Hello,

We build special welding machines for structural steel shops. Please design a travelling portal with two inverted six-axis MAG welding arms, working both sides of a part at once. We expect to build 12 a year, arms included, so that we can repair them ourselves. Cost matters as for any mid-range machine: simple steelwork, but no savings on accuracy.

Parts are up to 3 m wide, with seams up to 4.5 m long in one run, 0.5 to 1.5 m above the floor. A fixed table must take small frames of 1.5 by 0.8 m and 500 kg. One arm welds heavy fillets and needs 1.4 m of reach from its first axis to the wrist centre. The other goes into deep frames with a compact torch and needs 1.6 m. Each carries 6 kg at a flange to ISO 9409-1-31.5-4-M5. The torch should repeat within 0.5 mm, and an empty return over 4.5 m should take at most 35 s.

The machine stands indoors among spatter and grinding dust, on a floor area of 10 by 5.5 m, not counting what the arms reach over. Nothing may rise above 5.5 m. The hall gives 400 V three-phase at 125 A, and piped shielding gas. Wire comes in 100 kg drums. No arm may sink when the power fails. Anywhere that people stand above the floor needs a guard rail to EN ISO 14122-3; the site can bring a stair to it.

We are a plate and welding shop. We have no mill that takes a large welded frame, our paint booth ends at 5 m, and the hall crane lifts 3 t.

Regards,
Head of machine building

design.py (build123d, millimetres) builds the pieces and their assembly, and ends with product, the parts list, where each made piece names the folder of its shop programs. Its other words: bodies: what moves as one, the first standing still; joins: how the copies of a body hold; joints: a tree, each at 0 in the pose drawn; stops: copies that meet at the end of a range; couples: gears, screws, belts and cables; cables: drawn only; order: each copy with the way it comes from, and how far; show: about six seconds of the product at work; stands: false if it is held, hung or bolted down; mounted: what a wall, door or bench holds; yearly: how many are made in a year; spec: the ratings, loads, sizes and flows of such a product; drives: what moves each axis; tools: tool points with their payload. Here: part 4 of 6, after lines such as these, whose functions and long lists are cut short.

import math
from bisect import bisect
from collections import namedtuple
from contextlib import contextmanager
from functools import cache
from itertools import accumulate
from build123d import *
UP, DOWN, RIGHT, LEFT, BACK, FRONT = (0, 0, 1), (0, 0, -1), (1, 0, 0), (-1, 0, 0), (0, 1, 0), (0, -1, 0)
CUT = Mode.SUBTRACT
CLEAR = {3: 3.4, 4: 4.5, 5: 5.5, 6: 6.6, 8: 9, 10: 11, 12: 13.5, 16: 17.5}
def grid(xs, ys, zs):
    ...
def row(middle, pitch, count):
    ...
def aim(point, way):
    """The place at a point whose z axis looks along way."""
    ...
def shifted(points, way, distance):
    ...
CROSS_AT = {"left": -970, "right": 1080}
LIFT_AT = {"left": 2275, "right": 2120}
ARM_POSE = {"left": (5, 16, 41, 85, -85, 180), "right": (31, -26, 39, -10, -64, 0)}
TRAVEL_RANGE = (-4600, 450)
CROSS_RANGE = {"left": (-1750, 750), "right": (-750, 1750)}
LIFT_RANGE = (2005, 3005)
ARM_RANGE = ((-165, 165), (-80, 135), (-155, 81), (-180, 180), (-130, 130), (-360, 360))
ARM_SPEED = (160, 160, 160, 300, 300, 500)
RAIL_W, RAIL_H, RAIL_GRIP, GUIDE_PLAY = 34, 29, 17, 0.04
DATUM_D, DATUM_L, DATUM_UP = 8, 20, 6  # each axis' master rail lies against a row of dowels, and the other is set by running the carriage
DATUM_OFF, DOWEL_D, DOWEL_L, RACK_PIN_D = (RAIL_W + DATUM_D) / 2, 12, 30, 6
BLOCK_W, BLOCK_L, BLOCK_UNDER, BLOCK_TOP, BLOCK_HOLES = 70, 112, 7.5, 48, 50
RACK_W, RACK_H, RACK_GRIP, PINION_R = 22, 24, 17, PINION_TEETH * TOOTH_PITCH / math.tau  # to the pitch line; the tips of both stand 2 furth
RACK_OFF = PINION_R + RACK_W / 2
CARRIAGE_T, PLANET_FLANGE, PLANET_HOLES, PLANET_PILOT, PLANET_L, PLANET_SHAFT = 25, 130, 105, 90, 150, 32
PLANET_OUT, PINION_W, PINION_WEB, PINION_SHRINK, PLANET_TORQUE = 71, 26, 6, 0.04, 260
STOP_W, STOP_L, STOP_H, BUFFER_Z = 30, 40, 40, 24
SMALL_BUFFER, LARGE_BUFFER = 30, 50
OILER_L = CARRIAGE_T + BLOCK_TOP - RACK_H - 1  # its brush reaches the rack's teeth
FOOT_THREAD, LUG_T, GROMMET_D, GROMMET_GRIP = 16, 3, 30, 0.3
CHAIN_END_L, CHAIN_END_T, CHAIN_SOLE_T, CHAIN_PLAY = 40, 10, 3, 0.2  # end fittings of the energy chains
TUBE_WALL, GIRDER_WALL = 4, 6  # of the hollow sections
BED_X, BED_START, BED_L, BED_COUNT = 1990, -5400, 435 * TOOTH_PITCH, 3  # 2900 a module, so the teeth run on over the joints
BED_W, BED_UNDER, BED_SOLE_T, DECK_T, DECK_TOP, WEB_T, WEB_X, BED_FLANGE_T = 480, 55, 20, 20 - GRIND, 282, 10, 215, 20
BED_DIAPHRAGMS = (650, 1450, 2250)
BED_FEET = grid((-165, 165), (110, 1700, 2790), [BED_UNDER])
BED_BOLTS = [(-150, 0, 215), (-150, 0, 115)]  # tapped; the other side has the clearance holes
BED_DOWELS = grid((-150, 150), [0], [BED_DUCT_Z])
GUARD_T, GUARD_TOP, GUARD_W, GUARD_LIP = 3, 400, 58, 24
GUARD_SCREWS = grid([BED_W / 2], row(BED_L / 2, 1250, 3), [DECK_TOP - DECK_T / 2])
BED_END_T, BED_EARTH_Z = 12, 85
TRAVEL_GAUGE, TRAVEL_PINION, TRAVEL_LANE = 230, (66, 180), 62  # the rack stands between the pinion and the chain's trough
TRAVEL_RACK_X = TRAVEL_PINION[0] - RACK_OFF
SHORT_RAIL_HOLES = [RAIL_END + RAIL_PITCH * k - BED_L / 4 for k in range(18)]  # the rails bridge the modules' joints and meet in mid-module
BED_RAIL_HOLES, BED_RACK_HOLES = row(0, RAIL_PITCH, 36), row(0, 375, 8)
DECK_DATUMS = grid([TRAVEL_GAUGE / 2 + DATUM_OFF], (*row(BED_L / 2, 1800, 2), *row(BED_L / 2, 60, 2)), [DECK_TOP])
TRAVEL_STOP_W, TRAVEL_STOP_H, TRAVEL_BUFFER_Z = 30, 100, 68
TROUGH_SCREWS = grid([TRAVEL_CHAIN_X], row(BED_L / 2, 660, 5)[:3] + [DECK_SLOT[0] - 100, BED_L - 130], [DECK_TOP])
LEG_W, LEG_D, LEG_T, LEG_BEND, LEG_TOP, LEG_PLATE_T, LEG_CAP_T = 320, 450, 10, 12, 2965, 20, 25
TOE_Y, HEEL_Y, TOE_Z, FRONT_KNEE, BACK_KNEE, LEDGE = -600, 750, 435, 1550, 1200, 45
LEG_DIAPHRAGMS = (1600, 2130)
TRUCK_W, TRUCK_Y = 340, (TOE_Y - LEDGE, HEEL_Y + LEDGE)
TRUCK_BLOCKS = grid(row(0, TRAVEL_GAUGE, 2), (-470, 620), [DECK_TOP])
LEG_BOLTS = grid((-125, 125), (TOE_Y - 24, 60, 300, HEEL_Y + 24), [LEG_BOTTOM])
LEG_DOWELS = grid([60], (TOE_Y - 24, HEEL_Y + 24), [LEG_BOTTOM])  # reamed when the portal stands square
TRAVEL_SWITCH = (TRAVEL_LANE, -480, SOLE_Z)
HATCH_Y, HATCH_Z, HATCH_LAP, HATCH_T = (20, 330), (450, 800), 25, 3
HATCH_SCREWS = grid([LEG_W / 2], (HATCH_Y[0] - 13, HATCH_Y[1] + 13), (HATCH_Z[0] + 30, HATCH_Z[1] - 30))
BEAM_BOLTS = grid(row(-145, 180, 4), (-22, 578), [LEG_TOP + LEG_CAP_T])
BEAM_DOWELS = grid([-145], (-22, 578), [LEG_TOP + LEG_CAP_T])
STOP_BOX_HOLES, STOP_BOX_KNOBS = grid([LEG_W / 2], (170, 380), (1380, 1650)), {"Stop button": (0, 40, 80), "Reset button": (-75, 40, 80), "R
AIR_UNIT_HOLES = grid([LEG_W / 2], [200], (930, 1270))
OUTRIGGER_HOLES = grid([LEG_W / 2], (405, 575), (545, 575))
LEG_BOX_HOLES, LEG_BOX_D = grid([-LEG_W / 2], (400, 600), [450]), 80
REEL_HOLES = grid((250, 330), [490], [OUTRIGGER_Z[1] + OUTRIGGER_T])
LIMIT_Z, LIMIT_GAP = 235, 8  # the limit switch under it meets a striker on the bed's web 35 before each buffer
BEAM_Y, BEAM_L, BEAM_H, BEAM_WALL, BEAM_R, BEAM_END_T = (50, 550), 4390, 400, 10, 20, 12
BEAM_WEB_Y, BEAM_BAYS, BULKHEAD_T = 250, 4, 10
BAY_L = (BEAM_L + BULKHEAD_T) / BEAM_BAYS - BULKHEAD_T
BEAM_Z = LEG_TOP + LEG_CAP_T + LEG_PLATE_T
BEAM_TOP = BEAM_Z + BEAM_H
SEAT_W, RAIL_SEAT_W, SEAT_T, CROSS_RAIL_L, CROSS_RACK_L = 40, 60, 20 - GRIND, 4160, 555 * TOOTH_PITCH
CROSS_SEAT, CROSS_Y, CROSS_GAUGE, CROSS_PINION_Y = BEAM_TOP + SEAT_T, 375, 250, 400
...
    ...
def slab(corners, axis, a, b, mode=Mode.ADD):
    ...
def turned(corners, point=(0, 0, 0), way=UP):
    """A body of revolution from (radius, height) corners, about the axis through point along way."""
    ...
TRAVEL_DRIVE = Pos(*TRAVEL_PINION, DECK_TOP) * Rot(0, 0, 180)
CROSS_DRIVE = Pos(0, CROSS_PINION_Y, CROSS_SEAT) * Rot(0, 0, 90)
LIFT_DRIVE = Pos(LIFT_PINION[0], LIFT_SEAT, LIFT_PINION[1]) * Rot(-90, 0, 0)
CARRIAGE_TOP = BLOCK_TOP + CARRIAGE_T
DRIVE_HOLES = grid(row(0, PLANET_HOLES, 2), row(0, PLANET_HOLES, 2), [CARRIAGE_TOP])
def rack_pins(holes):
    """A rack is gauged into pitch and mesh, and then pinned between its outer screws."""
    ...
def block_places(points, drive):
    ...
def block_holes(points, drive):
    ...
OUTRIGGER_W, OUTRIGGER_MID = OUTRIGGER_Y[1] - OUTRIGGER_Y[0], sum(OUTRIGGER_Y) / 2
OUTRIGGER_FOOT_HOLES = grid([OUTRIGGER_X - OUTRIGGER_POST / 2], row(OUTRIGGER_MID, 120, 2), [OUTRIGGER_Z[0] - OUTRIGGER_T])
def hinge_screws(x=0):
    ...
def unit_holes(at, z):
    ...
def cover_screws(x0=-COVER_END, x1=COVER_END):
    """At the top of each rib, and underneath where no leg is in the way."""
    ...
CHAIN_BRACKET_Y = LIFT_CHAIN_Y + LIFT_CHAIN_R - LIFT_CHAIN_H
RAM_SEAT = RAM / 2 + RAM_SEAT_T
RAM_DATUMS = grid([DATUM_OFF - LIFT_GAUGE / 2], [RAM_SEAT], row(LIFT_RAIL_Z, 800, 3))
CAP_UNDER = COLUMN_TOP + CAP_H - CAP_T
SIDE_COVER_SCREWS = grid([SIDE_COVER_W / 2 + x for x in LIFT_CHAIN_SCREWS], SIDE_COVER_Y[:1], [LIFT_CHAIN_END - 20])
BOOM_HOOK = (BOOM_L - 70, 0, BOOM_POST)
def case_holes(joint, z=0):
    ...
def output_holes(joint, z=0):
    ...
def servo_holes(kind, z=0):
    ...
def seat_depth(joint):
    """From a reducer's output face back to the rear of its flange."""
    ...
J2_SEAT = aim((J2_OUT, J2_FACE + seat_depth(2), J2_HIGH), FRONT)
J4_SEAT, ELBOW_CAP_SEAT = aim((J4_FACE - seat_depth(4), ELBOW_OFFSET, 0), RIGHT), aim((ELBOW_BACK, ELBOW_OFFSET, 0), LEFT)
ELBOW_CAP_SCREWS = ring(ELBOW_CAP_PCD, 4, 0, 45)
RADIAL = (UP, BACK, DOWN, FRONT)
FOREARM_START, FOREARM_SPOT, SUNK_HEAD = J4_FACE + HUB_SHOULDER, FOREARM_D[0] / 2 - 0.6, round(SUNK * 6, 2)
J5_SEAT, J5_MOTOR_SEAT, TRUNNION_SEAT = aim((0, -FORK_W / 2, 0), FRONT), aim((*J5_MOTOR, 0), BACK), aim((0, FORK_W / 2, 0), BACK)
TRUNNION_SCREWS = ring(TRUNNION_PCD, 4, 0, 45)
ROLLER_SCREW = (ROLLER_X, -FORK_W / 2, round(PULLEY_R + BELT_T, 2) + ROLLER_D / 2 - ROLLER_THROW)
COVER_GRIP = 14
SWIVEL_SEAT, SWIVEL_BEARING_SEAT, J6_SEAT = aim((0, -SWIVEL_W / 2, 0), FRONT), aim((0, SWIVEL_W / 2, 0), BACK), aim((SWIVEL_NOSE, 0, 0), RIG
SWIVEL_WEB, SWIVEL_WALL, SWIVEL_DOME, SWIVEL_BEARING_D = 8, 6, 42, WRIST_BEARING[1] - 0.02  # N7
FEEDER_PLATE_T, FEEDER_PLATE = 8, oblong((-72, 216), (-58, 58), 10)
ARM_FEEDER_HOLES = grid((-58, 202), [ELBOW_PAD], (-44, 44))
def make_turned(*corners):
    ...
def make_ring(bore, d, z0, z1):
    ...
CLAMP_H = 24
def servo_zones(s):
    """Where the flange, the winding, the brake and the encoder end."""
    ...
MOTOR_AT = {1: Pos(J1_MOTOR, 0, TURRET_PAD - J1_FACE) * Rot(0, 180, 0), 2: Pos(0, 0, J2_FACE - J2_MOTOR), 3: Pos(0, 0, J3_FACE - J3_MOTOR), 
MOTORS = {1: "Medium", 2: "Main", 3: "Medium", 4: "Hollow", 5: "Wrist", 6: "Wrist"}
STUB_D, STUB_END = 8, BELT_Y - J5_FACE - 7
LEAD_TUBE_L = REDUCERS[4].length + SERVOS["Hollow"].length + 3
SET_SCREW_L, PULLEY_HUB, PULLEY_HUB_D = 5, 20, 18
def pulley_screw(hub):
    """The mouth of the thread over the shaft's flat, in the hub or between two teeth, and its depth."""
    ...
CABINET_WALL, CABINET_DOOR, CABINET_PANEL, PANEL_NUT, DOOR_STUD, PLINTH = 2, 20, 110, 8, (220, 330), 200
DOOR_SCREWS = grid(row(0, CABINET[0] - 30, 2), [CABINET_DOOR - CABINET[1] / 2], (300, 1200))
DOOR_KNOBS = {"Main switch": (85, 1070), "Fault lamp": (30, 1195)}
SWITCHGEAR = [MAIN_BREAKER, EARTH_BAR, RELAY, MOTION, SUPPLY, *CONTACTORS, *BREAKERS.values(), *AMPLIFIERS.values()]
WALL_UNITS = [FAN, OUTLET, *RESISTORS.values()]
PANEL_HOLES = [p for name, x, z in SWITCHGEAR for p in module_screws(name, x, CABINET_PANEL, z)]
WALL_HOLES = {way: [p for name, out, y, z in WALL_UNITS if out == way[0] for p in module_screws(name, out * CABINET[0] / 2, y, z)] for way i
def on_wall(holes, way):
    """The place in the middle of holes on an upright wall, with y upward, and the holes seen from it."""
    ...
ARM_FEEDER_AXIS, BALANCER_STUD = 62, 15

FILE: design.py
def make_arm_feeder():
    """On the feeder plate: x along the forearm, y away from the elbow."""
    with BuildPart() as part:
        slab([(-45, 0), (188, 0), (188, 95, 25), (60, 120, 40), (-45, 120, 30)], "z", -58, 58)
        slab(FEEDER_PLATE, "y", 0, 8)
        block((-34, 104), (0, 8), (-34, 34), CUT)
        boss([(188, ARM_FEEDER_AXIS, 0)], RIGHT, 48, 45)
        boss([(10, 70, -58)], DOWN, 84, 55)
        boss([(60, 60, 58), (130, 60, 58)], UP, 40, 8)
        drill([(x, 0, z) for x, _, z in ARM_FEEDER_HOLES], FRONT, CLEAR[8], 8)
    return part.part


def make_balancer():
    return make_turned((0, BALANCER_STUD), (4, BALANCER_STUD), (4, 0), (14, 0), (14, -50), (5, -60), (5, -270), (48, -275), (48, -310), (8, -320), (8, -400), (13, -405), (13, -440), (4, -445), (4, -600), (0, -600))


def make_hose_saddle():
    with BuildPart() as part:
        slab([(-12, -600), (12, -600), (42, -720, 30), (42, -790), (-42, -790), (-42, -720, 30)], "y", -45, 45)
        slab([(-22, -690, 20), (22, -690, 20), (22, -800), (-22, -800)], "y", -50, 50, CUT)
    return part.part


def make_collision_mount():
    r = REDUCERS[6]
    with BuildPart() as part:
        add(turned([(0, -3), (9.98, -3), (9.98, 0), (MOUNT_D / 2, 0, 2), (MOUNT_D / 2, 14), (MOUNT_D / 2 - 3, 16), (MOUNT_D / 2 - 3, 22), (MOUNT_D / 2, 24), (MOUNT_D / 2, MOUNT_L, 2), (0, MOUNT_L)]))
        drill(output_holes(6, MOUNT_L), UP, CLEAR[r.out_bolt], MOUNT_L)
        drill(output_holes(6, MOUNT_L), UP, 10, MOUNT_L - 9)
        drill(shifted(MOUNT_HOLES, UP, MOUNT_L), UP, 5, 10)
        drill([FLANGE_PIN], DOWN, TOOL_PIN[0], 6)
        drill(shifted([TORCH_PIN], UP, MOUNT_L), UP, TOOL_PIN[0], 6)
        drill([(0, 0, MOUNT_L)], UP, TORCH_PILOT[0] + SHAFT_PLAY, TORCH_PILOT[1] + 1)
    return part.part


TORCH_AXIS, TORCH_BODY, TORCH_NECK, TORCH_BEND, NOZZLE = 125, (-70, 60), 90, 22, (24, 70)
TORCH_KNEE = Pos(TORCH_BODY[1] + TORCH_NECK, 0, TORCH_AXIS) * Rot(0, TORCH_BEND, 0)


def torch_seat():
    """Pilot, pin hole and screw holes of a torch's foot."""
    barrel(TORCH_PILOT[0], -TORCH_PILOT[1], 0)
    drill([TORCH_PIN], DOWN, TOOL_PIN[0] + SHAFT_PLAY, 6)
    drill(shifted(MOUNT_HOLES, UP, 9), UP, CLEAR[5], 9)


def make_torch_holder():
    with BuildPart() as part:
        barrel(MOUNT_D - 6, 0, 9)
        slab([(-14, 9), (14, 9), (4, 60), (14, TORCH_AXIS), (-16, TORCH_AXIS), (-30, 60)], "y", -12, 12)
        boss([(-18, 0, TORCH_AXIS)], RIGHT, 56, 36)
        boss([(-30, 0, TORCH_AXIS)], RIGHT, 40, 60, CUT)
        torch_seat()
    return part.part


def make_torch_body():
    with BuildPart() as part:
        add(turned([(0, TORCH_BODY[0]), (16, TORCH_BODY[0]), (20, TORCH_BODY[0] + 25), (20, TORCH_BODY[1] - 20), (13, TORCH_BODY[1]), (0, TORCH_BODY[1])], (0, 0, TORCH_AXIS), RIGHT))
        with BuildLine() as neck:
            FilletPolyline((TORCH_BODY[1], 0, TORCH_AXIS), TORCH_KNEE.position, (TORCH_KNEE * Pos(60, 0, 0)).position, radius=120)
        with BuildSketch(Plane(origin=(TORCH_BODY[1], 0, TORCH_AXIS), z_dir=RIGHT)):
            Circle(10)
        sweep(path=neck.line)
    return part.part


def make_gas_nozzle():
    d, length = NOZZLE
    return make_turned((0, 0), (d / 2, 0), (d / 2, length - 25), (d / 2 - 3, length), (d / 2 - 4.5, length), (d / 2 - 3, 20), (3, 20), (2.5, length - 2), (0, length - 2))


def make_short_torch():
    with BuildPart() as part:
        barrel(MOUNT_D - 6, 0, 9)
        block((0, 80), (-14, 14), (0, 9))
        barrel(50, -45, 0, at=(68, 0))
        torch_seat()
    return part.part


def make_short_nozzle():
    return make_turned((0, 0), (12, 0), (9, 24), (7.5, 24), (8, 8), (3, 8), (2.5, 22), (0, 22))


def make_standoff():
    return make_ring(3, 4.2, 0, BOARD_LIFT + PORT_T)


# Assembly: every copy is placed, given to its body and entered in the order of assembly by the same call.
places, bodies, joins, order = {}, {"beds": []}, [], []
joints, couples, drives, stops, tools, frames = [], [], [], [], [], {}
open_steps = [order]
HERE, Corner = Location(), namedtuple("Corner", "body at radius")


def tidy(vector):
    return [round(c, 6) for c in vector]


class Site:
    """A frame on one body."""

    def __init__(self, body, frame=HERE):
        self.body, self.frame = body, frame

    def at(self, place, body=None):
        return Site(body or self.body, self.frame * place)

    def point(self, p=(0, 0, 0)):
        return tidy((self.frame * Pos(*p)).position)

    def way(self, v):
        return tidy(Vector(self.point(v)) - self.frame.position)

    def hold(self, piece, *spots):
        names = []
        for spot in spots or [HERE]:
            places.setdefault(piece, []).append(self.frame * spot)
            names.append(f"{piece}-{len(places[piece])}")
        bodies.setdefault(self.body, []).extend(names)
        return names

    def step(self, names, way=UP, travel=100):
        open_steps[-1].append({"put": list(names), "from": self.way(way), "travel": travel} if open_steps[-1] else {"put": list(names)})
        return names

    def fit(self, piece, *spots, way=UP, travel=100, weld=()):
        names = self.step(self.hold(piece, *spots), way, travel)
        joins.extend([name, other, "weld"] for name in names for other in weld)  # MAG fillet welds
        return names

    def screw(self, size, length, points, way, grip=0, button=False, travel=0, then=None):
        """Screws whose heads bear grip beyond the points; then leads on from the end of their travel to the open."""
        travel = travel or length + 4
        self.fit(f"{'Button screw' if button else 'Screw'} M{size}x{length}", *spots(shifted(points, way, grip), way), way=way, travel=travel)
        if then:
            open_steps[-1][-1] = {"put": open_steps[-1][-1]["put"], "path": [self.way(Vector(way) * travel), self.way(then)]}

    def pin(self, piece, points, way, depth, into, travel=40, then=None):
        """Dowels that are pressed in until they stand depth below the points."""
        names = self.fit(piece, *spots(shifted(points, way, -depth), way), way=way, travel=travel)
        joins.extend([name, other, "press"] for name in names for other in into)
        if then:
            open_steps[-1][-1] = {"put": names, "path": [self.way(Vector(way) * travel), self.way(then)]}

    @contextmanager
    def aside(self, name, way=UP, travel=100):
        """What is fitted inside is built aside, and then brought in as one."""
        open_steps.append([])
        yield
        steps = open_steps.pop()
        open_steps[-1].append({"group": name, "steps": steps})
        open_steps[-1].append({"put": [f"@{name}"], "from": self.way(way), "travel": travel})

    def via(self, *points, r=0):
        """Corners of a cable's route that are fixed to this body."""
        return [Corner(self.body, Vector(self.point(p)), r) for p in points]

    def hinge(self, name, on, axis=UP, **more):
        joints.append({"name": name, "type": "hinge", "on": on, "moves": self.body, "at": self.point(), "axis": self.way(axis), **more})


def spots(points, way=UP):
    return [aim(p, way) for p in points]


def fit_in_panel(site, piece, d, wall, inside=25):
    site.fit(piece, travel=25)
    site.fit(f"Lock nut M{d}", Pos(0, 0, -wall - 4), way=DOWN, travel=inside)


def fit_lug(site, name, piece, size, length):
    """A cable lug under a screw of its own, on bare metal; its barrel points along x."""
    site.fit(piece, travel=20)
    site.screw(size, length, [(0, 0, LUG_T)], UP)
    frames[name] = site, size


def facing(point, way, x):
    return Plane(origin=point, x_dir=x, z_dir=way).location


def fit_servo(site, kind, name):
    """A servo on its seat at the site's origin, shaft along +z; its rotor turns on a hinge of its own."""
    s, rotor = SERVOS[kind], site.at(HERE, f"{name} rotor")
    parts = site.hold(f"{kind} servo stator") + rotor.hold(f"{kind} servo rotor") + site.hold(f"{kind} servo brake") + site.hold(f"{kind} servo encoder")
    site.step(parts, DOWN, s.out + 10 + (s.length if s.bore else 0))
    grip = -servo_zones(s)[0]
    site.screw(s.bolt, {8: 25, 6: 20, 5: 16, 4: 12}[s.bolt], servo_holes(kind), DOWN, grip)
    rotor.hinge(rotor.body, site.body)
    frames[f"{name} servo"] = site, kind
    return parts[:2]


def fit_linear_drive(site, name, joint, gearbox, ratio, rack, sense):
    """Pinion, planetary gearbox and servo on a carriage plate."""
    box = site.at(Pos(0, 0, CARRIAGE_TOP) * Rot(180, 0, 0))
    out = box.at(HERE, f"{name} pinion")
    with site.aside(f"{name} gearbox", travel=PLANET_OUT + 10):
        _, carrier, sun = box.step(box.hold(f"{gearbox} case") + out.hold(f"{gearbox} carrier") + box.at(HERE, f"{name} rotor").hold(f"{gearbox} sun"))
        pinion, = out.fit("Pinion", travel=PINION_W + 5)
        out.fit("Sunk screw M8x25", Pos(0, 0, PLANET_OUT), travel=30)
    joins.append([pinion, carrier, "press"])
    site.screw(8, 30, DRIVE_HOLES, UP, 12)
    out.hinge(out.body, site.body)
    by = fit_servo(box.at(Pos(0, 0, -PLANET_L)), "Main", name)
    couples.append({"follows": out.body, "drive": joint, "ratio": sense * math.degrees(1 / PINION_R), "between": [pinion, rack], "unit": True})
    couples.append({"follows": f"{name} rotor", "drive": out.body, "ratio": ratio, "between": [sun, carrier], "unit": True})
    return by


def thrust(ratio, torque):
    """Newtons at the rack from a motor torque in N m, at 92% efficiency; the amplifier's current limit keeps it to what gearbox and pinion bear."""
    return round(min(torque * ratio * 0.92, PLANET_TORQUE) / (PINION_R / 1000), -2)


def fit_rail(site, piece, holes, every):
    """A rail along the site's y axis."""
    site.fit(piece, travel=40)
    site.screw(8, 30, grid([0], [*holes[:-2:every], holes[-1]], [RAIL_GRIP]), UP)


def fit_rack(site, piece, holes, seat):
    """A rack along the site's y axis."""
    rack, = site.fit(piece, travel=40)
    site.screw(6, 30, grid([0], holes, [RACK_GRIP]), UP)
    site.pin("Rack dowel", grid([0], rack_pins(holes), [0]), UP, 12, seat)
    return rack


def build_bed(side):
    """Three modules, their rails and rack, and the stops. Gives the bed's site, the rack under the leg and the buffers."""
    bed = Site("beds", Pos(BED_X if side == "right" else -BED_X, 0, 0))
    buffers, racks, flanges, out = [], [], [], 1 if side == "right" else -1
    ends = {0: (TRUCK_Y[0] + TRAVEL_RANGE[0] - LARGE_BUFFER, BACK), BED_COUNT - 1: (TRUCK_Y[1] + TRAVEL_RANGE[1] + LARGE_BUFFER, FRONT)}
    for k in range(BED_COUNT):
        module = bed.at(Pos(0, BED_START + k * BED_L, 0))
        with module.aside(f"{side} bed {k + 1}", travel=450):
            sole = module.fit("Bed sole")
            inner = module.fit("Bed diaphragm", *(Pos(0, y, 0) for y in BED_DIAPHRAGMS), weld=sole)
            flanges += module.fit("Bed flange", Pos(0, BED_FLANGE_T / 2, 0), Pos(0, BED_L - BED_FLANGE_T / 2, 0) * Rot(0, 0, 180), weld=sole)
            webs = module.fit("Bed web", Pos(-WEB_X, 0, 0), Pos(WEB_X, 0, 0), travel=200, weld=sole + inner + flanges[-2:])
            deck = module.fit("Bed deck", weld=webs)
            if k in ends:
                y, way = ends[k]
                turn = Rot(0, 0, 0 if way == BACK else 180)
                bed.fit("Travel stop", Pos(TRAVEL_LANE, y - way[1] * STOP_L / 2, DECK_TOP) * turn, weld=deck)
                if not k:
                    bed.fit("Striker", Pos(TRAVEL_LANE, TRAVEL_SWITCH[1] + TRAVEL_RANGE[0] + 20, DECK_TOP), weld=deck)
                if side == "right":
                    bed.fit("Striker", facing((WEB_X + WEB_T / 2, OUTRIGGER_MID + TRAVEL_RANGE[k > 0], LIMIT_Z), RIGHT, UP), way=RIGHT, weld=webs[1:])
                buffers += bed.fit("Large buffer", aim((TRAVEL_LANE, y, DECK_TOP + TRAVEL_BUFFER_Z), way), way=way, travel=20)
            module.fit("Levelling foot", *(Pos(x, y, 0) for x, y, _ in BED_FEET if x * out < 0), way=DOWN, travel=40)
            module.fit("Anchor foot", *(Pos(x, y, 0) * Rot(0, 0, 90 - 90 * out) for x, y, _ in BED_FEET if x * out > 0), way=DOWN, travel=40)
        if k:
            module.screw(16, 40, [(-x, BED_FLANGE_T, z) for x, _, z in BED_BOLTS], BACK, travel=80, then=(150, 0, 0))
            module.screw(16, 40, [(x, -BED_FLANGE_T, z) for x, _, z in BED_BOLTS], FRONT, travel=80, then=(-150, 0, 0))
            for p in BED_DOWELS:
                module.pin("Dowel", [p], BACK, DOWEL_L / 2, flanges[-2:-1], 90, then=(p[0], 0, 0))
        module.pin("Datum dowel", DECK_DATUMS, UP, DATUM_L - DATUM_UP, deck)
        racks.append(fit_rack(module.at(Pos(TRAVEL_RACK_X, BED_L / 2, DECK_TOP)), "Travel rack", BED_RACK_HOLES, deck))
        if side == "left":
            module.fit("Slotted trough" if k == 1 else "Chain trough")
            module.fit("Sunk screw M4x12", *spots(shifted(TROUGH_SCREWS, UP, CHAIN_SOLE_T)), travel=60)
    for x in row(0, TRAVEL_GAUGE, 2):
        line = bed.at(Pos(x, BED_START, DECK_TOP))
        for k in range(1, BED_COUNT):
            fit_rail(line.at(Pos(0, k * BED_L, 0)), "Travel rail", BED_RAIL_HOLES, 5)
        for place in (Pos(0, BED_L / 4, 0), Pos(0, (BED_COUNT - 0.25) * BED_L, 0) * Rot(0, 0, 180)):
            fit_rail(line.at(place), "Short travel rail", SHORT_RAIL_HOLES, 5)
    for y in sorted({p[1] for p in TRUCK_BLOCKS}):
        bed.at(HERE, "portal").fit("Guide block", *(Pos(*p) for p in TRUCK_BLOCKS if p[1] == y), way=BACK, travel=BED_START + BED_COUNT * BED_L - y + BLOCK_L)
    for place in (Pos(0, BED_START, 0), Pos(0, BED_START + BED_COUNT * BED_L, 0) * Rot(0, 0, 180)):
        end = bed.at(place)
        end.fit("Bed end", Pos(0, -BED_END_T / 2, 0) * Rot(0, 0, 180), way=FRONT)
        end.screw(16, 30, BED_BOLTS, FRONT, BED_END_T)
    for k in range(BED_COUNT):
        for turn in (HERE, Pos(0, BED_L, 0) * Rot(0, 0, 180)):
            guard = bed.at(Pos(0, BED_START + k * BED_L, 0) * turn)
            guard.fit("Bed guard", way=RIGHT)
            guard.screw(6, 12, GUARD_SCREWS, RIGHT, GUARD_T, button=True)
    return bed, racks[1], buffers

def build_leg(side, bed, rack, buffers):
    truck = bed.at(HERE, "portal")
    plate, = truck.fit("Truck plate")
    truck.screw(8, 35, block_holes(TRUCK_BLOCKS, TRAVEL_DRIVE), UP)
    by = fit_linear_drive(truck.at(TRAVEL_DRIVE), f"{side} travel", "travel", "Slow gearbox", 40, rack, 1)
    truck.fit("Home switch", Pos(*TRAVEL_SWITCH), travel=40)
    out = 1 if side == "right" else -1
    with truck.aside(f"{side} leg", travel=500):
        sole = truck.fit("Leg sole")
        outer = truck.fit("Leg outer plate", Pos((out - 1) * (LEG_W - LEG_T) / 2, 0, 0), weld=sole)
        skins = truck.fit("Leg front", way=FRONT, weld=sole + outer) + truck.fit("Leg back", way=BACK, weld=sole + outer)
        truck.fit("Leg diaphragm", *(Pos(0, 0, z) for z in LEG_DIAPHRAGMS), way=(-out, 0, 0), travel=650, weld=outer + skins)
        truck.fit("Leg inner plate", Pos((1 - out) * (LEG_W - LEG_T) / 2, 0, 0), way=(-out, 0, 0), travel=350, weld=sole + skins)
        inward = Rot(0, 0, 90 - 90 * out)
        cheeks = [truck.fit("Haunch cheek", Pos(0, y, 0) * inward, way=(-out, 0, 0), weld=[skin])[0] for y, skin in zip(row(LEG_D / 2, LEG_D - LEG_T, 2), skins)]
        truck.fit("Leg haunch", Pos(0, LEG_D / 2, 0) * inward, way=(-out, 0, 0), travel=350, weld=cheeks)
        frames[f"{side} cap"] = truck.fit("Leg cap", Pos(0, 0, LEG_TOP + LEG_CAP_T / 2) * Rot(0, 90 - 90 * out, 0), weld=outer + skins + cheeks)
    inside = [p for p in LEG_BOLTS if TOE_Y < p[1] < HEEL_Y]
    truck.screw(16, 40, [p for p in LEG_BOLTS if p not in inside], UP)
    truck.screw(16, 40, inside, UP, travel=160, then=(out * 340, 0, 0))  # through the hatch
    truck.pin("Dowel", LEG_DOWELS, UP, LEG_PLATE_T + DOWEL_L / 2, [plate], 60)
    truck.fit("Leg hatch", Pos((out - 1) * (LEG_W + HATCH_T) / 2, 0, 0), way=(out, 0, 0))
    truck.screw(6, 12, [(out * x, y, z) for x, y, z in HATCH_SCREWS], (out, 0, 0), HATCH_T, button=True)
    stops.extend({"joint": "travel", "at": at, "between": [plate, buffer]} for at, buffer in zip(TRAVEL_RANGE, buffers))
    frames[f"{side} leg"] = truck
    return by


def dress_legs():
    left, right = frames["left leg"], frames["right leg"]
    holes = [(-x, y, z) for x, y, z in LEG_BOX_HOLES]
    left.fit("Leg box", on_wall(holes, RIGHT)[0], way=RIGHT)
    left.screw(6, 12, holes, RIGHT, 4, travel=LEG_BOX_D + 10)
    for piece, holes in (("Stop box", STOP_BOX_HOLES), ("Air unit", AIR_UNIT_HOLES)):
        right.fit(piece, on_wall(holes, RIGHT)[0], way=RIGHT)
        right.screw(6, 12, holes, RIGHT, 4)
    for piece, at in STOP_BOX_KNOBS.items():
        right.fit(piece, on_wall(STOP_BOX_HOLES, RIGHT)[0] * Pos(*at), way=RIGHT, travel=25)
    with right.aside("outrigger", RIGHT):
        plate = right.fit("Outrigger plate")
        arm = right.fit("Outrigger arm", way=RIGHT, weld=plate)
        post = right.fit("Outrigger post", way=RIGHT, weld=arm)
        right.fit("Outrigger deck", weld=plate + post)
        right.fit("Outrigger foot", way=DOWN, weld=post)
    right.screw(10, 20, OUTRIGGER_HOLES, RIGHT, LEG_T)
    right.fit("Hose reel", Pos(*REEL_HOLES[0]) * Pos(40, 0, 0))
    right.screw(8, 16, REEL_HOLES, UP, 8, then=(0, -100, 0))
    right.fit("Cam switch", Pos(*OUTRIGGER_FOOT_HOLES[0]) * Pos(0, 60, 0), way=DOWN, travel=50)
    right.screw(6, 12, OUTRIGGER_FOOT_HOLES, DOWN, 4)


def fit_railing(beam, middle, edge, floor, board):
    """From the gateway along the back of the platform and round one end. Gives the posts."""
    out, xs = math.copysign(1, middle), row(middle, (GUARD_RAIL_L - GUARD_TUBE) / 2, 3)
    posts = beam.fit("Hinge post", Pos(xs.pop(), 0, 0), way=BACK, weld=edge) if out < 0 else []
    posts += beam.fit("Guard post", *(Pos(x, 0, 0) for x in xs), way=BACK, weld=edge)
    handrail, knee_rail = beam.fit("Guard rail", Pos(middle, 0, HANDRAIL_TOP), Pos(middle, 0, KNEE_RAIL_TOP), way=FRONT, weld=posts)
    beam.fit("Kick plate", Pos(out * (PLATFORM_X - KICK_L / 2), 0, 0), way=FRONT, weld=posts)
    stay = beam.fit("Rail stay", Pos(0, END_RAIL_Y[0], 0) * Rot(0, 0, 90 - 90 * out), weld=floor + board)
    end = beam.at(Pos(out * END_RAIL_X, 0, 0))
    knee = end.fit("End knee rail", way=FRONT, weld=[knee_rail])
    end.fit("End rail", way=(-out, 0, 0), weld=[handrail] + knee + stay + floor)
    return posts


def build_beam():
    """The beam with its platform, guides and covers. Gives the rack and each saddle's buffers."""
    beam, buffers = Site("portal"), {}
    with beam.aside("beam", travel=300):
        bays, rear, front, bulkhead = row(0, BAY_L + BULKHEAD_T, BEAM_BAYS), [], [], []
        for x in bays:
            rear += beam.fit("Beam tube", Pos(x, 0, 0), way=RIGHT, weld=bulkhead)
            front += beam.fit("Front tube", Pos(x, 0, 0), way=FRONT, weld=rear[-1:] + bulkhead)
            if x < bays[-1]:
                bulkhead = beam.fit("Beam bulkhead", Pos(x + (BAY_L + BULKHEAD_T) / 2, 0, 0), way=RIGHT, weld=rear[-1:] + front[-1:])

        def bay(tubes, x):
            return [min(zip(bays, tubes), key=lambda pair: abs(pair[0] - x))[1]]

        for way, x in ((RIGHT, BEAM_L / 2), (LEFT, -BEAM_L / 2 - BEAM_END_T)):
            beam.fit("Beam end", Pos(x, 0, 0), way=way, weld=bay(rear, x) + bay(front, x))
            beam.fit("Beam foot", Pos(way[0] * BED_X, 0, BEAM_Z - LEG_PLATE_T / 2) * Rot(0, 90 - 90 * way[0], 0), way=DOWN, weld=bay(rear, x) + bay(front, x))
        beam.fit("Rail seat", Pos(0, CROSS_Y - CROSS_GAUGE / 2, BEAM_TOP), weld=rear + front)
        master = beam.fit("Rail seat", Pos(0, CROSS_Y + CROSS_GAUGE / 2, BEAM_TOP), weld=rear)
        rack_seat = beam.fit("Rack seat", Pos(0, CROSS_PINION_Y + RACK_OFF, BEAM_TOP), weld=rear)
        for side, lane in CROSS_LANE.items():
            for x, way in zip(CROSS_RANGE[side], (RIGHT, LEFT)):
                stop = beam.at(Pos(x - way[0] * (STOP_L + SMALL_BUFFER), lane, BEAM_TOP) * Rot(0, 0, -90 * way[0]))
                stop.fit("Cross stop", weld=bay(rear, x))
                frames[side, way] = stop
        for x in COVER_RIBS:
            beam.fit("Cover rib", Pos(x, 0, 0), way=FRONT, travel=200, weld=bay(front, x))
        hangers = [beam.fit("Platform hanger", Pos(x, 0, 0), way=BACK, weld=bay(rear, x))[0] for x in HANGERS]
        girder = beam.fit("Platform girder", way=BACK, weld=hangers)
        joists = beam.fit("Platform joist", *(Pos(x, 0, 0) for x in JOISTS), way=BACK, weld=girder)
        edge = beam.fit("Platform edge", way=BACK, weld=joists)
        beam.fit("Platform stringer", way=DOWN, weld=joists)
        floors = beam.fit("Left floor", weld=joists[:4] + girder + edge) + beam.fit("Right floor", weld=joists[3:] + girder + edge)
        for x, joist, middle, floor in zip((-PLATFORM_X - TOE_BOARD_T, PLATFORM_X), (joists[0], joists[-1]), GUARD_RAILS_AT, floors):
            board = beam.fit("Toe board", Pos(x, 0, 0), way=BACK, weld=girder + edge + [joist] + bay(rear, x))
            posts = fit_railing(beam, middle, edge, [floor], board)
        frames["far post"] = posts[:1]
        frames["floor stop"] = beam.fit("Gate stop", Pos(*GATE_AXIS, FLOOR_TOP) * Rot(0, 0, -GATE_OPEN) * Pos(GATE_STOP_OUT, HINGE_D / 2 - FLOOR_T, 0), weld=floors[:1])
    for side, out in (("left", -1), ("right", 1)):
        beam.screw(16, 40, [(out * (BED_X + x), y, z) for x, y, z in BEAM_BOLTS], UP, LEG_PLATE_T)
        beam.pin("Dowel", [(out * (BED_X + x), y, z) for x, y, z in BEAM_DOWELS], UP, DOWEL_L / 2, frames[f"{side} cap"])
    joins.extend([grommet, floor, "press"] for grommet, floor in zip(beam.fit("Grommet", *spots(RETURN_WAY.values()), travel=20), floors))
    fit_lug(beam.at(facing((HANGERS[2] + HANGER_T / 2, *HANGER_EARTH), RIGHT, DOWN)), "portal earth", "Earth lug", 8, 16)
    for side in CROSS_LANE:
        buffers[side] = [frames[side, way].fit("Small buffer", aim((0, STOP_L / 2, SEAT_T + BUFFER_Z), BACK), way=BACK, travel=16)[0] for way in (RIGHT, LEFT)]
    beam.at(Pos(0, CROSS_Y + CROSS_GAUGE / 2, BEAM_TOP)).pin("Datum dowel", CROSS_DATUMS, UP, DATUM_L - DATUM_UP, master)
    for y in row(CROSS_Y, CROSS_GAUGE, 2):
        fit_rail(beam.at(Pos(0, y, CROSS_SEAT) * Rot(0, 0, 90)), "Cross rail", CROSS_RAIL_HOLES, 2)
    rack = fit_rack(beam.at(CROSS_DRIVE * Pos(RACK_OFF, 0, 0)), "Cross rack", CROSS_RACK_HOLES, rack_seat)
    for side, out in (("left", -1), ("right", 1)):
        saddle = Site(f"{side} saddle", Pos(CROSS_AT[side], 0, 0))
        for x in sorted({p[0] for p in CROSS_BLOCKS})[::out]:
            saddle.fit("Guide block", *block_places([p for p in CROSS_BLOCKS if p[0] == x], CROSS_DRIVE), way=(out, 0, 0), travel=CROSS_RAIL_L / 2 - abs(CROSS_AT[side] + x) + BLOCK_L)
        chain = beam.at(Pos(0, CROSS_CHAIN_Y, GIRDER_TOP) * Rot(0, 0, -90 * out))
        chain.fit(f"{side.title()} cross chain", travel=600)
    beam.screw(6, 16, GIRDER_HOLES, UP, 10)
    for piece in ("Long beam cover", "Short beam cover"):
        beam.fit(piece, way=FRONT, travel=300)
    beam.screw(6, 12, cover_screws()[0], COVER_SLOPE, button=True)
    beam.screw(6, 12, cover_screws()[1], DOWN, button=True)
    for way, x in ((RIGHT, COVER_END), (LEFT, -COVER_END - END_CAP_T)):
        beam.fit("Beam end cap", Pos(x, 0, 0), way=way)
        beam.screw(6, 12, END_CAP_SCREWS, way, COVER_END + END_CAP_T, button=True)
    return rack, buffers


def load_platform():
    for side in CROSS_AT:
        for piece, at in (("Arm controller", CONTROLLER_AT), ("Power source", SOURCE_AT), ("Wire drum", DRUM_AT)):
            unit = Site("portal", Pos(*at[side], FLOOR_TOP))
            unit.fit(piece)
            unit.screw(8, 16, UNIT_HOLES, DOWN, FLOOR_T)
        unit.fit("Drum feeder", Pos(0, 0, DRUM[1]), travel=25)
    cabinet = Site("portal", CABINET_PLACE)
    with cabinet.aside("cabinet"):
        cabinet.fit("Cabinet")
        for piece, (x, z) in DOOR_KNOBS.items():
            fit_in_panel(cabinet.at(aim((x, CABINET[1] / 2, z), BACK)), piece, KNOB_D, CABINET_WALL, CABINET[1])
        for name, x, z in SWITCHGEAR:
            cabinet.fit(name, Pos(x, CABINET_PANEL, z), way=FRONT, travel=CABINET[1])
        cabinet.screw(5, 10, PANEL_HOLES, FRONT, 3, travel=CABINET[1])
        for name, out, y, z in WALL_UNITS:
            cabinet.fit(name, Pos(out * CABINET[0] / 2, y, z) * Rot(0, 0, 90 * out), way=(out, 0, 0))
        for way, holes in WALL_HOLES.items():
            cabinet.screw(5, 10, holes, way, 3)
    cabinet.screw(8, 16, CABINET_HOLES, DOWN, FLOOR_T)
    cabinet.fit("Cabinet door", way=FRONT, travel=60)
    cabinet.screw(6, 30, DOOR_SCREWS, FRONT, CABINET_DOOR)
    frames["cabinet"] = cabinet


def hang_gate():
    """Two spring hinges shut it against the far post; a stop on the floor keeps it off the left arm's controller."""
    fixed, gate, stile_x = Site("portal"), Site("gate"), (GATE_W - GUARD_TUBE) / 2
    with gate.aside("gate", FRONT):
        stiles = gate.fit("Hinge stile", Pos(-stile_x, 0, 0))
        bars = gate.fit("Gate bar", Pos(0, 0, HANDRAIL_TOP), Pos(0, 0, KNEE_RAIL_TOP), way=RIGHT, weld=stiles)
        stiles += gate.fit("Gate stile", Pos(stile_x, 0, 0), way=RIGHT, weld=bars)
        plate = gate.fit("Gate kick plate", way=FRONT, weld=stiles)
        stop = gate.fit("Gate stop", Pos(-GATE_AXIS[0], PLATFORM_BACK, GATE_STOP_Z), way=FRONT, weld=stiles[1:])
        for z in HINGES_AT:
            gate.step(gate.hold("Gate hinge half", Pos(*GATE_AXIS, z)) + fixed.hold("Post hinge half", Pos(*GATE_AXIS, z)), FRONT)
        gate.screw(5, 12, hinge_screws(-stile_x), FRONT, HINGE_T)
    fixed.screw(5, 12, hinge_screws(-(GATEWAY + GUARD_TUBE) / 2), FRONT, HINGE_T)
    gate.at(Pos(*GATE_AXIS, HINGES_AT[0])).hinge("gate", fixed.body, DOWN, range=[0, GATE_OPEN])
    stops.append({"joint": "gate", "at": 0, "between": stop + frames["far post"]})
    stops.append({"joint": "gate", "at": GATE_OPEN, "between": plate + frames["floor stop"]})


def extra_screws(side):
    """Each a point on the cover's outside and the way that it looks."""
    return [((way[0] * COLUMN_W[side] / 2, *FLANK_SCREW), way) for way in (LEFT, RIGHT)] if side == "left" else [(SKIRT_SCREW, FRONT)]


def build_ram(side, ram):
    with ram.aside(f"{side} ram", FRONT):
        foot = ram.fit("Ram foot")
        tube = ram.fit("Ram tube", weld=foot)
        top = ram.fit("Ram top", weld=tube)
        ram.fit("Cap bar", weld=top)
        seat = ram.fit("Ram seat", way=BACK, weld=tube)
        buffers = []
        for end, way in zip(LIFT_RANGE, (DOWN, UP)):
            stop = ram.at(Plane(origin=(LIFT_LANE, RAM_SEAT, LIFT_STRIKER - end - way[2] * (STOP_L + SMALL_BUFFER)), x_dir=(-way[2], 0, 0), z_dir=BACK).location)
            stop.fit("Lift stop", weld=seat)
            buffers.append(stop)
        for way in (LEFT, RIGHT):
            for kind, heights in ((side, LUGS), ("left", [SKIRT_LUG])):
                ram.fit("Short lug" if kind == "left" else "Long lug", *spots(grid([way[0] * (COLUMN_W[kind] / 2 - COVER_T)], [LUG_Y], heights), way), way=way, travel=30, weld=tube)
        for p, way in extra_screws(side):
            ram.fit("Short lug", *spots(shifted([p], way, -COVER_T), way), way=way, travel=30, weld=tube)
        ram.pin("Datum dowel", RAM_DATUMS, BACK, DATUM_L - DATUM_UP, seat)
        buffers = [stop.fit("Small buffer", aim((0, STOP_L / 2, BUFFER_Z), BACK), way=BACK, travel=16)[0] for stop in buffers]
        for x in row(0, LIFT_GAUGE, 2):
            fit_rail(ram.at(Pos(x, RAM_SEAT, LIFT_RAIL_Z) * Rot(-90, 0, 0)), "Lift rail", LIFT_RAIL_HOLES, 2)
        rack = fit_rack(ram.at(Pos(LIFT_PINION[0] + RACK_OFF, RAM_SEAT, LIFT_RACK_Z) * Rot(-90, 0, 0)), "Lift rack", LIFT_RACK_HOLES, seat)
        saddle = frames[f"{side} saddle"]
        for z in sorted({p[2] for p in LIFT_BLOCKS}):
            saddle.fit("Guide block", *block_places([p for p in LIFT_BLOCKS if p[2] == z], LIFT_DRIVE), travel=LIFT_AT[side] + RAM_TOP - z + BLOCK_L)
    return rack, buffers


def cover_ram(side, saddle, ram):
    half, lugs = COLUMN_W[side] / 2, LUGS
    ram.fit("Long column cover" if side == "left" else "Short column cover", way=FRONT, travel=380)
    if side == "right":
        with ram.aside("skirt", FRONT, 380):
            ram.fit("Column skirt")
            fit_in_panel(ram.at(aim((COLUMN_W["left"] / 2, *RAM_BUTTON), RIGHT)), "Stop button", KNOB_D, COVER_T)
    for way in (LEFT, RIGHT):
        ram.screw(6, 12, [(0, LUG_Y, SKIRT_LUG)], way, COLUMN_W["left"] / 2, button=True)
    ram.screw(6, 12, grid([-half], [LUG_Y], lugs), LEFT, button=True)
    for p, way in extra_screws(side):
        ram.screw(6, 12, [p], way, button=True)
    ram.fit("Narrow cap" if side == "left" else "Wide cap")
    ram.fit("Washer M6", *spots(grid(CAP_SCREWS, [0], [CAP_UNDER + CAP_T])), travel=10)
    ram.screw(6, 12, grid(CAP_SCREWS, [0], [CAP_UNDER]), UP, CAP_T + WASHER_T, button=True)
    duct = ram.at(Pos(half, 0, 0))
    with duct.aside(f"{side} side cover", FRONT, 200):
        duct.fit("Side cover")
        duct.fit("Lift chain end", Pos(SIDE_COVER_W / 2, SIDE_COVER_Y[0] + COVER_T, LIFT_CHAIN_END - CHAIN_END_L / 2) * Rot(-90, 0, 0), way=BACK, travel=150)
        duct.screw(6, 12, SIDE_COVER_SCREWS, FRONT, button=True)
    duct.screw(6, 12, grid([COVER_T], [LUG_Y], lugs), RIGHT, button=True)
    chain = saddle.at(Pos(half + SIDE_COVER_W / 2, 0, 0))
    chain.fit(f"{side.title()} lift chain", Pos(0, LIFT_CHAIN_Y + LIFT_CHAIN_R, 0) * Rot(90, 0, 0), travel=800)
    chain.screw(6, 16, grid(LIFT_CHAIN_SCREWS, [CHAIN_BRACKET_Y], [LIFT_CHAIN_START - 20]), FRONT, CHAIN_BRACKET_T)
    frames[f"{side} duct"] = duct


# The saddles share their rails: before one runs its whole stroke, the controller sends the other to its end and raises the right arm past its leg.
RAISED = {"right lift": LIFT_RANGE[1] - LIFT_AT["right"], "right J1": -ARM_POSE["right"][0], "right J2": 20 - ARM_POSE["right"][1]}
PARKED = {"left": {**RAISED, "right cross": CROSS_RANGE["right"][1] - CROSS_AT["right"]}, "right": {**RAISED, "left cross": CROSS_RANGE["left"][0] - CROSS_AT["left"]}}


def build_station(side, cross_rack, cross_buffers):
    saddle = frames[f"{side} saddle"] = Site(f"{side} saddle", Pos(CROSS_AT[side], 0, 0))
    ram = frames[f"{side} ram"] = Site(f"{side} ram", Pos(CROSS_AT[side], RAM_Y, LIFT_AT[side]))
    cross, lift = f"{side} cross", f"{side} lift"
    joints.append({"name": cross, "type": "slide", "on": "portal", "moves": saddle.body, "at": saddle.point((0, CROSS_Y, CROSS_SEAT)), "axis": RIGHT, "range": [x - CROSS_AT[side] for x in CROSS_RANGE[side]],
                   "after": PARKED[side]})
    joints.append({"name": lift, "type": "slide", "on": saddle.body, "moves": ram.body, "at": saddle.point((0, LIFT_SEAT, LIFT_STRIKER)), "axis": UP, "range": [z - LIFT_AT[side] for z in LIFT_RANGE]})
    with saddle.aside(f"{side} station", travel=700):
        base = saddle.fit("Saddle base")
        cheeks = saddle.fit("Saddle cheek", *(Pos(x, 0, 0) for x in row(0, SADDLE_W - CHEEK_T, 2)), way=(0, -1, 1), weld=base)
        front = saddle.fit("Saddle front", way=FRONT, weld=cheeks)
        saddle.fit("Shelf post", *spots(POST_AT), weld=base)
        cross_striker, = saddle.fit("Striker", Pos(0, CROSS_LANE[side], SADDLE_BASE_Z - STOP_H) * Rot(0, 0, 90), way=DOWN, weld=base)
        lift_striker, = saddle.fit("Striker", Pos(LIFT_LANE, SADDLE_FRONT, LIFT_STRIKER) * Rot(90, 0, 0), way=FRONT, weld=front)
        inward, cheek = (1, cheeks[1:]) if side == "left" else (-1, cheeks[:1])
        way, root = (inward, 0, 0), (inward * BUMPER_AT[0], *BUMPER_AT[1:])
        saddle.fit("Bumper", facing(root, way, UP), way=way, weld=cheek)
        saddle.fit("Large buffer", *spots([*shifted([root], way, BUMPER_L), (inward * CHEEK_BUFFER[0], *CHEEK_BUFFER[1:])], way), way=way, travel=20)
        if side == "left":
            saddle.at(aim(APPROACH_SWITCH, LEFT)).fit("Approach switch", travel=35)
        lift_rack, lift_buffers = build_ram(side, ram)
        saddle.screw(8, 35, block_holes(LIFT_BLOCKS, LIFT_DRIVE), BACK)
        lift_motor = fit_linear_drive(saddle.at(LIFT_DRIVE), lift, lift, "Slow gearbox", 40, lift_rack, -1)
        for place in (Pos(*CROSS_SWITCH[side]), aim(LIFT_SWITCH, BACK)):
            saddle.at(place).fit("Home switch", travel=35)
        for place in (Pos(*CROSS_OILER), aim(LIFT_OILER, BACK)):
            saddle.at(place).fit("Lubricator", travel=OILER_L + 5)
        saddle.fit("Cross chain end", Pos(inward * (CROSS_CHAIN_END - CHAIN_END_L / 2), CROSS_CHAIN_Y, SADDLE_BASE_Z) * Rot(180, 0, 90), way=DOWN)
        saddle.screw(6, 35, [p for p in SADDLE_CHAIN_HOLES if p[0] * inward > 0], UP)
    saddle.screw(8, 35, block_holes(CROSS_BLOCKS, CROSS_DRIVE), UP)
    cross_motor = fit_linear_drive(saddle.at(CROSS_DRIVE), cross, cross, "Fast gearbox", 20, cross_rack, 1)
    with saddle.aside(f"{side} shelf"):
        shelf = saddle.fit("Saddle shelf")
        saddle.fit("Chain bracket", Pos((COLUMN_W[side] + SIDE_COVER_W) / 2, 0, 0), weld=shelf)
        saddle.fit("Junction box", Pos(*JUNCTION_AT, SHELF_TOP))
        saddle.screw(8, 16, unit_holes(JUNCTION_AT, SADDLE_Z[1]), DOWN)
    saddle.screw(8, 20, SHELF_SCREWS, UP, SHELF_T)
    if side == "right":
        build_bracket(ram)
    cover_ram(side, saddle, ram)
    for joint, striker, buffers in ((cross, cross_striker, cross_buffers), (lift, lift_striker, lift_buffers)):
        ends = next(j["range"] for j in joints if j["name"] == joint)
        stops.extend({"joint": joint, "at": at, "between": [striker, buffer]} for at, buffer in zip(ends, buffers))
    drives.append({"joint": cross, "by": cross_motor, "rated": thrust(20, 4.8), "peak": thrust(20, 14.3), "speed": 333, "brake": True})
    drives.append({"joint": lift, "by": lift_motor, "rated": thrust(40, 4.8), "peak": thrust(40, 14.3), "speed": 167, "brake": True})


def build_bracket(ram):
    boom = ram.at(Pos(*BOOM_AT, SLEEVE_Z[1] + TRAY_T))
    with ram.aside("feeder bracket", FRONT, 400):
        sleeve = ram.fit("Bracket sleeve")
        upper, lower = ram.fit("Upper tray", weld=sleeve), ram.fit("Lower tray", way=DOWN, weld=sleeve)
        ram.fit("Bracket rib", way=FRONT, weld=sleeve + upper + lower)
        ram.fit("Large gusset", Pos(-SLEEVE_W / 2, GUSSET_Y + 8, SLEEVE_Z[1]) * Rot(0, 180, 0), way=LEFT, travel=260, weld=sleeve + upper)
        ram.fit("Large gusset", Pos(-SLEEVE_W / 2, GUSSET_Y + 8, SLEEVE_Z[0]) * Rot(0, 0, 180), way=LEFT, travel=260, weld=sleeve + lower)
        ram.fit("Small gusset", Pos(SLEEVE_W / 2, GUSSET_Y + 8, SLEEVE_Z[1]) * Rot(180, 0, 0), way=RIGHT, weld=sleeve + upper)
        post = boom.fit("Boom post", weld=upper)
        boom.fit("Boom", Rot(0, 0, BOOM_TURN), weld=post)
    ram.screw(8, 16, SLEEVE_BOLTS, FRONT, SLEEVE_T)
    for way in (LEFT, RIGHT):
        ram.fit("Set screw M8x30", *spots(shifted([(0, *SLEEVE_JACK)], way, RAM / 2 + SLEEVE_JACK_L), way), way=way, travel=SLEEVE_JACK_L)
    for p, way in zip(CLAMP_AT, (FRONT, UP)):
        ram.fit("Hose clamp", facing(p, way, RIGHT), way=FRONT, travel=80)
        ram.screw(6, 30, [p], way, CLAMP_H, then=(0, -80, 0))
    ram.fit("Column feeder", Pos(*FEEDER_HOLES[0]) * Pos(70, 0, 0), way=LEFT, travel=350)
    ram.screw(8, 25, FEEDER_HOLES, DOWN, TRAY_T)
    hook = frames["hook"] = boom.at(Rot(0, 0, BOOM_TURN) * Pos(*BOOM_HOOK) * Rot(0, 0, -BOOM_TURN + 15))
    hook.step(hook.hold("Balancer") + hook.hold("Hose saddle"), DOWN, 20)
    inside = boom.at(Rot(0, 0, BOOM_TURN) * Pos(*BOOM_HOOK))
    open_steps[-1].append({"put": inside.hold("Lock nut M8", Pos(0, 0, TUBE_WALL)), "path": [inside.way((0, 0, 14)), inside.way((60, 0, 0))]})


def fit_reducer(joint, fixed, moving, rotor, way=UP):
    """A reducer whose output face lies at the origin of both sites; rotor is the site of its input."""
    name = f"J{joint} reducer"
    parts = fixed.hold(f"{name} case") + moving.hold(f"{name} output") + rotor.hold("J1 centre gear" if joint == 1 else f"{name} input") + fixed.hold(f"{name} bearing") + fixed.hold(f"{name} seal")
    fixed.step(parts, way, REDUCERS[joint].length + 20)
    return parts[2], parts[1]

def build_arm(side):
    q, names = ARM_POSE[side], [f"{side} J{k}" for k in range(1, 7)]
    base = frames[f"{side} ram"].at(Rot(0, 0, -90) * Rot(180, 0, 0))
    turret = base.at(Rot(0, 0, q[0]), f"{side} turret")
    upper = turret.at(Pos(J2_OUT, 0, J2_HIGH) * Rot(0, q[1], 0) * Plane(origin=(0, 0, 0), x_dir=UP, z_dir=FRONT).location, f"{side} upper arm")
    elbow = upper.at(Pos(UPPER_ARM, 0, 0) * Rot(0, 0, -90 - q[2]), f"{side} elbow")
    snout = elbow.at(Pos(0, ELBOW_OFFSET, 0) * Rot(-90, 0, 0))
    forearm = snout.at(Rot(q[3], 0, 0), f"{side} forearm")
    fork = forearm.at(Pos(FOREARM[side], 0, 0))
    wrist = fork.at(Rot(0, q[4], 0), f"{side} wrist")
    flange = wrist.at(Pos(WRIST, 0, 0) * Rot(q[5], 0, 0) * Rot(0, 90, 0), f"{side} flange")
    chain = (base, turret, upper, elbow, forearm, wrist, flange)
    for k, (site, axis) in enumerate(zip(chain[1:], (UP, DOWN, DOWN, RIGHT, BACK, UP))):
        site.hinge(names[k], chain[k].body, axis, range=[end - q[k] for end in ARM_RANGE[k]])
    frames[f"{side} arm"] = (*chain, fork)
    gears, motors = {}, {}

    def rotor_site(site, joint):
        return site.at(HERE, f"{names[joint - 1]} rotor")

    with base.aside(f"{side} arm", travel=40):
        base.fit("Arm base")
        face = Pos(0, 0, J1_FACE)
        centre = turret.at(face, f"{names[0]} input")
        gears[1] = fit_reducer(1, base.at(face), turret.at(face), centre)
        centre.hinge(centre.body, turret.body)
        base.screw(8, 40, case_holes(1, J1_FACE - REDUCERS[1].front), UP)
        casting, = turret.fit("Arm turret", travel=40)
        turret.screw(10, 100, output_holes(1, J1_FACE - REDUCERS[1].length), DOWN)
        joins.append([*turret.fit("Cable liner", travel=140), casting, "press"])
        pinion, = rotor_site(turret.at(face * MOTOR_AT[1]), 1).fit("J1 reducer input", way=DOWN, travel=45)
        motors[1] = fit_servo(turret.at(face * MOTOR_AT[1]), MOTORS[1], names[0])
        couples.append({"follows": f"{names[0]} rotor", "drive": centre.body, "ratio": CENTRE_TEETH / J1_PINION_TEETH, "between": [pinion, gears[1][0]], "unit": True})
        port = frames[f"{side} port"] = base.at(Plane(origin=(BASE_BOX, 0, 0), x_dir=FRONT, z_dir=LEFT).location)
        with port.aside(f"{side} connector plate", travel=60):
            plate, = port.fit("Connector plate")
            for at, (piece, d) in zip(PORT_SOCKETS, SOCKETS.items()):
                fit_in_panel(port.at(Pos(*at, PORT_T)), piece, d, PORT_T)
            board = port.at(Pos(*BOARD_AT, 0) * Rot(0, 180, 0))
            posts = board.fit("Standoff", *(Pos(x, y, -PORT_T) for x, y, _ in BOARD_HOLES), way=DOWN, travel=20)
            joins.extend([post, plate, "press"] for post in posts)
            board.fit("Battery board", Pos(0, 0, BOARD_LIFT))
            board.screw(3, 6, BOARD_HOLES, UP, BOARD_LIFT + BOARD[2])
        base.screw(5, 12, PORT_SCREWS, LEFT, PORT_T)
        fit_lug(port.at(Pos(-PORT_EARTH[1], PORT_Z, PORT_T)), f"{side} arm earth", "Small earth lug", 5, 12)

        for joint, fixed, moving, length in ((2, turret.at(J2_SEAT * Pos(0, 0, seat_depth(2))), upper.at(Pos(0, 0, -J2_FACE)), 35), (3, elbow.at(Pos(0, 0, -J3_FACE)), upper.at(Pos(UPPER_ARM, 0, -J3_FACE)), 30)):
            r = REDUCERS[joint]

            def fit_drive():
                inward = fixed.at(Rot(0, 0, 180 if joint == 2 else 0))  # the shoulder's plug faces the first axis
                gears[joint] = fit_reducer(joint, fixed, moving, rotor_site(inward, joint))
                fixed.screw(r.bolt, length, case_holes(joint, -r.front), UP)
                motors[joint] = fit_servo(inward.at(MOTOR_AT[joint]), MOTORS[joint], names[joint - 1])

            if joint == 2:
                fit_drive()
                casting, = upper.fit("Upper arm", travel=40)
                joins.append([*upper.fit("Link plug", Pos(*LINK_PLUG), travel=15), casting, "press"])
            else:
                with elbow.aside(f"{side} elbow", DOWN, 40):
                    casting, = elbow.fit("Elbow housing")
                    joins.append([*elbow.at(ELBOW_PORT).fit("Sleeve fitting", travel=25), casting, "press"])
                    fit_drive()
            moving.fit("Shoulder ring" if joint == 2 else "Elbow ring", Pos(0, 0, HUB_FLOOR), travel=60)
            moving.screw(r.out_bolt, length + 5, output_holes(joint), UP, HUB_FLOOR + CLAMP_RING_T)

        for joint, fixed, moving in ((4, elbow.at(J4_SEAT * Pos(0, 0, seat_depth(4))), forearm.at(aim((J4_FACE, 0, 0), RIGHT))), (6, wrist.at(J6_SEAT * Pos(0, 0, seat_depth(6))), flange)):
            r = REDUCERS[joint]
            with fixed.aside(f"{names[joint - 1]} drive", travel=r.length + SERVOS[MOTORS[joint]].length):
                gears[joint] = fit_reducer(joint, fixed, moving, rotor_site(fixed, joint))
                motors[joint] = fit_servo(fixed.at(MOTOR_AT[joint]), MOTORS[joint], names[joint - 1])
                if joint == 4:
                    joins.append([*moving.fit("Lead tube", travel=LEAD_TUBE_L + 5), gears[4][1], "press"])
            fixed.screw(r.bolt, r.thick + 8, case_holes(joint, -r.front), UP)
            if joint == 4:
                elbow.fit("Elbow cap", ELBOW_CAP_SEAT, way=LEFT, travel=30)
                elbow.at(ELBOW_CAP_SEAT).screw(4, 8, ELBOW_CAP_SCREWS, UP, ELBOW_CAP_T)
                moving.fit("Forearm hub", travel=30)
                moving.screw(5, 20, output_holes(4), UP, HUB_FACE)
                forearm.fit("Short forearm" if side == "left" else "Long forearm", way=RIGHT, travel=50)
                for way in RADIAL:
                    forearm.fit("Sunk screw M6x20", *spots(shifted([(J4_FACE + HUB_SCREW, 0, 0)], way, FOREARM_SPOT), way), way=way, travel=25)
                gears[5], motors[5] = build_wrist(side, fork, wrist)
        base.fit("Dowel", *(Pos(-y, -x, -14) for x, y, _ in BASE_DOWELS), way=DOWN, travel=25)
        joins.extend([f"Dowel-{len(places['Dowel']) - k}", f"Arm base-{len(places['Arm base'])}", "press"] for k in range(2))
    for p in BASE_BOLTS:
        base.screw(16, 40, [p], UP, BASE_FOOT_T - 2, then=p)

    for joint, name in enumerate(names, 1):
        follower = f"{name} input" if joint in (1, 5) else f"{name} rotor"
        couples.append({"follows": follower, "drive": name, "ratio": -J1_REDUCTION if joint == 1 else -RATIOS[joint - 1], "between": list(gears[joint]), "unit": True})
        drives.append({"joint": name, "by": motors[joint], "rated": ARM_TORQUE[joint - 1][0], "peak": ARM_TORQUE[joint - 1][1], "speed": ARM_SPEED[joint - 1], "brake": True})
    fit_tool(side, upper, elbow, flange)


def build_wrist(side, fork, wrist):
    """The fork, the swivelling housing between its cheeks, and the belt drive of the fifth axis."""
    name, r = f"{side} J5", REDUCERS[5]
    fork.fit("Wrist fork", way=RIGHT, travel=30)
    for p in FORK_BOLTS:
        fork.screw(6, 25, [p], LEFT, FOREARM_FLANGE, then=(0, *p[1:]))
    housing, = wrist.fit("Wrist housing", way=RIGHT, travel=150)
    face = facing((0, J5_FACE, 0), BACK, LEFT)
    stub = fork.at(face, f"{name} input")
    gears = fit_reducer(5, fork.at(face), wrist.at(face), stub, DOWN)
    stub.hinge(stub.body, fork.body)
    fork.at(face).screw(r.bolt, 16, case_holes(5, -seat_depth(5)), DOWN)
    wrist.at(face).screw(r.out_bolt, 16, output_holes(5), UP, SWIVEL_WEB, travel=FORK_W)
    seat = SWIVEL_BEARING_SEAT * Pos(0, 0, -WRIST_BEARING[2])
    outer, _ = fork.step(wrist.hold("Wrist bearing outer ring", seat) + fork.hold("Wrist bearing inner ring", seat), BACK, 45)
    fork.fit("Wrist trunnion", TRUNNION_SEAT, way=BACK, travel=40)
    joins.append([outer, housing, "press"])
    fork.at(TRUNNION_SEAT).screw(4, 12, TRUNNION_SCREWS, UP, TRUNNION_T)
    motor = fork.at(aim((*J5_MOTOR, 0), FRONT))
    by = fit_servo(motor, "Wrist", name)
    wheels = motor.at(Pos(0, 0, J5_MOTOR[1] - BELT_Y), f"{name} rotor"), stub.at(Pos(0, 0, BELT_Y - J5_FACE))
    with fork.aside(f"{name} belt", FRONT, 30):
        driver, driven = wheels[0].hold("Motor pulley"), wheels[1].hold("Wrist pulley")
        belt = fork.hold("Wrist belt", Pos(0, BELT_Y, 0) * Rot(90, 0, 0))
        open_steps[-1].extend([{"put": driver + driven}, {"put": belt, "in_place": "opened"}])  # its loop is opened over the pulleys' flanges
    for wheel, hub in zip(wheels, (PULLEY_HUB, 0)):
        wheel.fit("Set screw M3x5", aim((STUB_D * SHAFT_FLAT + SET_SCREW_L, 0, pulley_screw(hub)[0][2]), RIGHT), way=RIGHT, travel=16)
    roller = fork.at(facing(ROLLER_SCREW, FRONT, RIGHT))
    roller.fit("Tension roller", travel=30)
    roller.screw(5, 30, [(0, 0, ROLLER_GRIP)], UP)
    couples.append({"follows": f"{name} rotor", "drive": stub.body, "between": driver + driven, "belt": belt[0]})
    fork.fit("Lead coupling", Pos(*COUPLING_AT), way=BACK, travel=30)
    fork.screw(4, 12, [COUPLING_SCREW], BACK, 4)
    for piece, way in (("Belt cover", FRONT), ("Lead cover", BACK)):
        cover = fork.at(Pos(0, way[1] * FORK_W / 2, 0) * Rot(-90 * way[1], 0, 0))
        cover.fit(piece, travel=40)
        cover.screw(4, 22, [(x, y, COVER_GRIP) for x, y in FORK_COVER_SCREWS], UP, travel=50)
    return gears, by


def fit_tool(side, upper, elbow, flange):
    tool = frames[f"{side} tool"] = flange.at(Pos(0, 0, MOUNT_L))
    with flange.aside(f"{side} torch mount", travel=20):  # its pins are pressed in on the bench, so that J6's bearing takes none of the force
        mount, = flange.fit("Collision mount")
        flange.pin("Tool dowel", [FLANGE_PIN], DOWN, TOOL_PIN[1] / 2, [mount], 15)
        tool.pin("Tool dowel", [TORCH_PIN], UP, TOOL_PIN[1] / 2, [mount], 15)
    flange.screw(5, 16, output_holes(6), UP, 9)
    if side == "left":
        nozzle = TORCH_KNEE * Pos(60, 0, 0) * Rot(0, 90, 0)
        tool.step(tool.hold("Torch holder") + tool.hold("Torch body") + tool.hold("Gas nozzle", nozzle), travel=30)
        elbow.fit("Feeder plate", way=BACK, travel=30)
        elbow.screw(6, 16, ELBOW_PAD_HOLES, BACK, FEEDER_PLATE_T)
        elbow.fit("Arm feeder", Pos(0, ELBOW_PAD + FEEDER_PLATE_T, 0), way=BACK, travel=30)
        elbow.screw(8, 16, ARM_FEEDER_HOLES, BACK, FEEDER_PLATE_T + 8)
        bands = upper.hold("Long carrier band") + upper.hold("Short carrier band")
        open_steps[-1].append({"put": bands, "in_place": "opened"})
        upper.fit("Hose carrier", travel=30)
        joins.extend([band, "Upper arm-1", "clamp"] for band in bands)
    else:
        tool.step(tool.hold("Short torch") + tool.hold("Short nozzle", Pos(0, 0, 9)), travel=80)
    tool.screw(5, 16, MOUNT_HOLES, UP, 9)
    # The payload is the rating for torch, mount and cable together. It is given at its rated centre, not at the wire's tip, which carries no load
    tools.append({"on": mount, "at": flange.point(LOAD_CENTRE), "payload_kg": PAYLOAD})
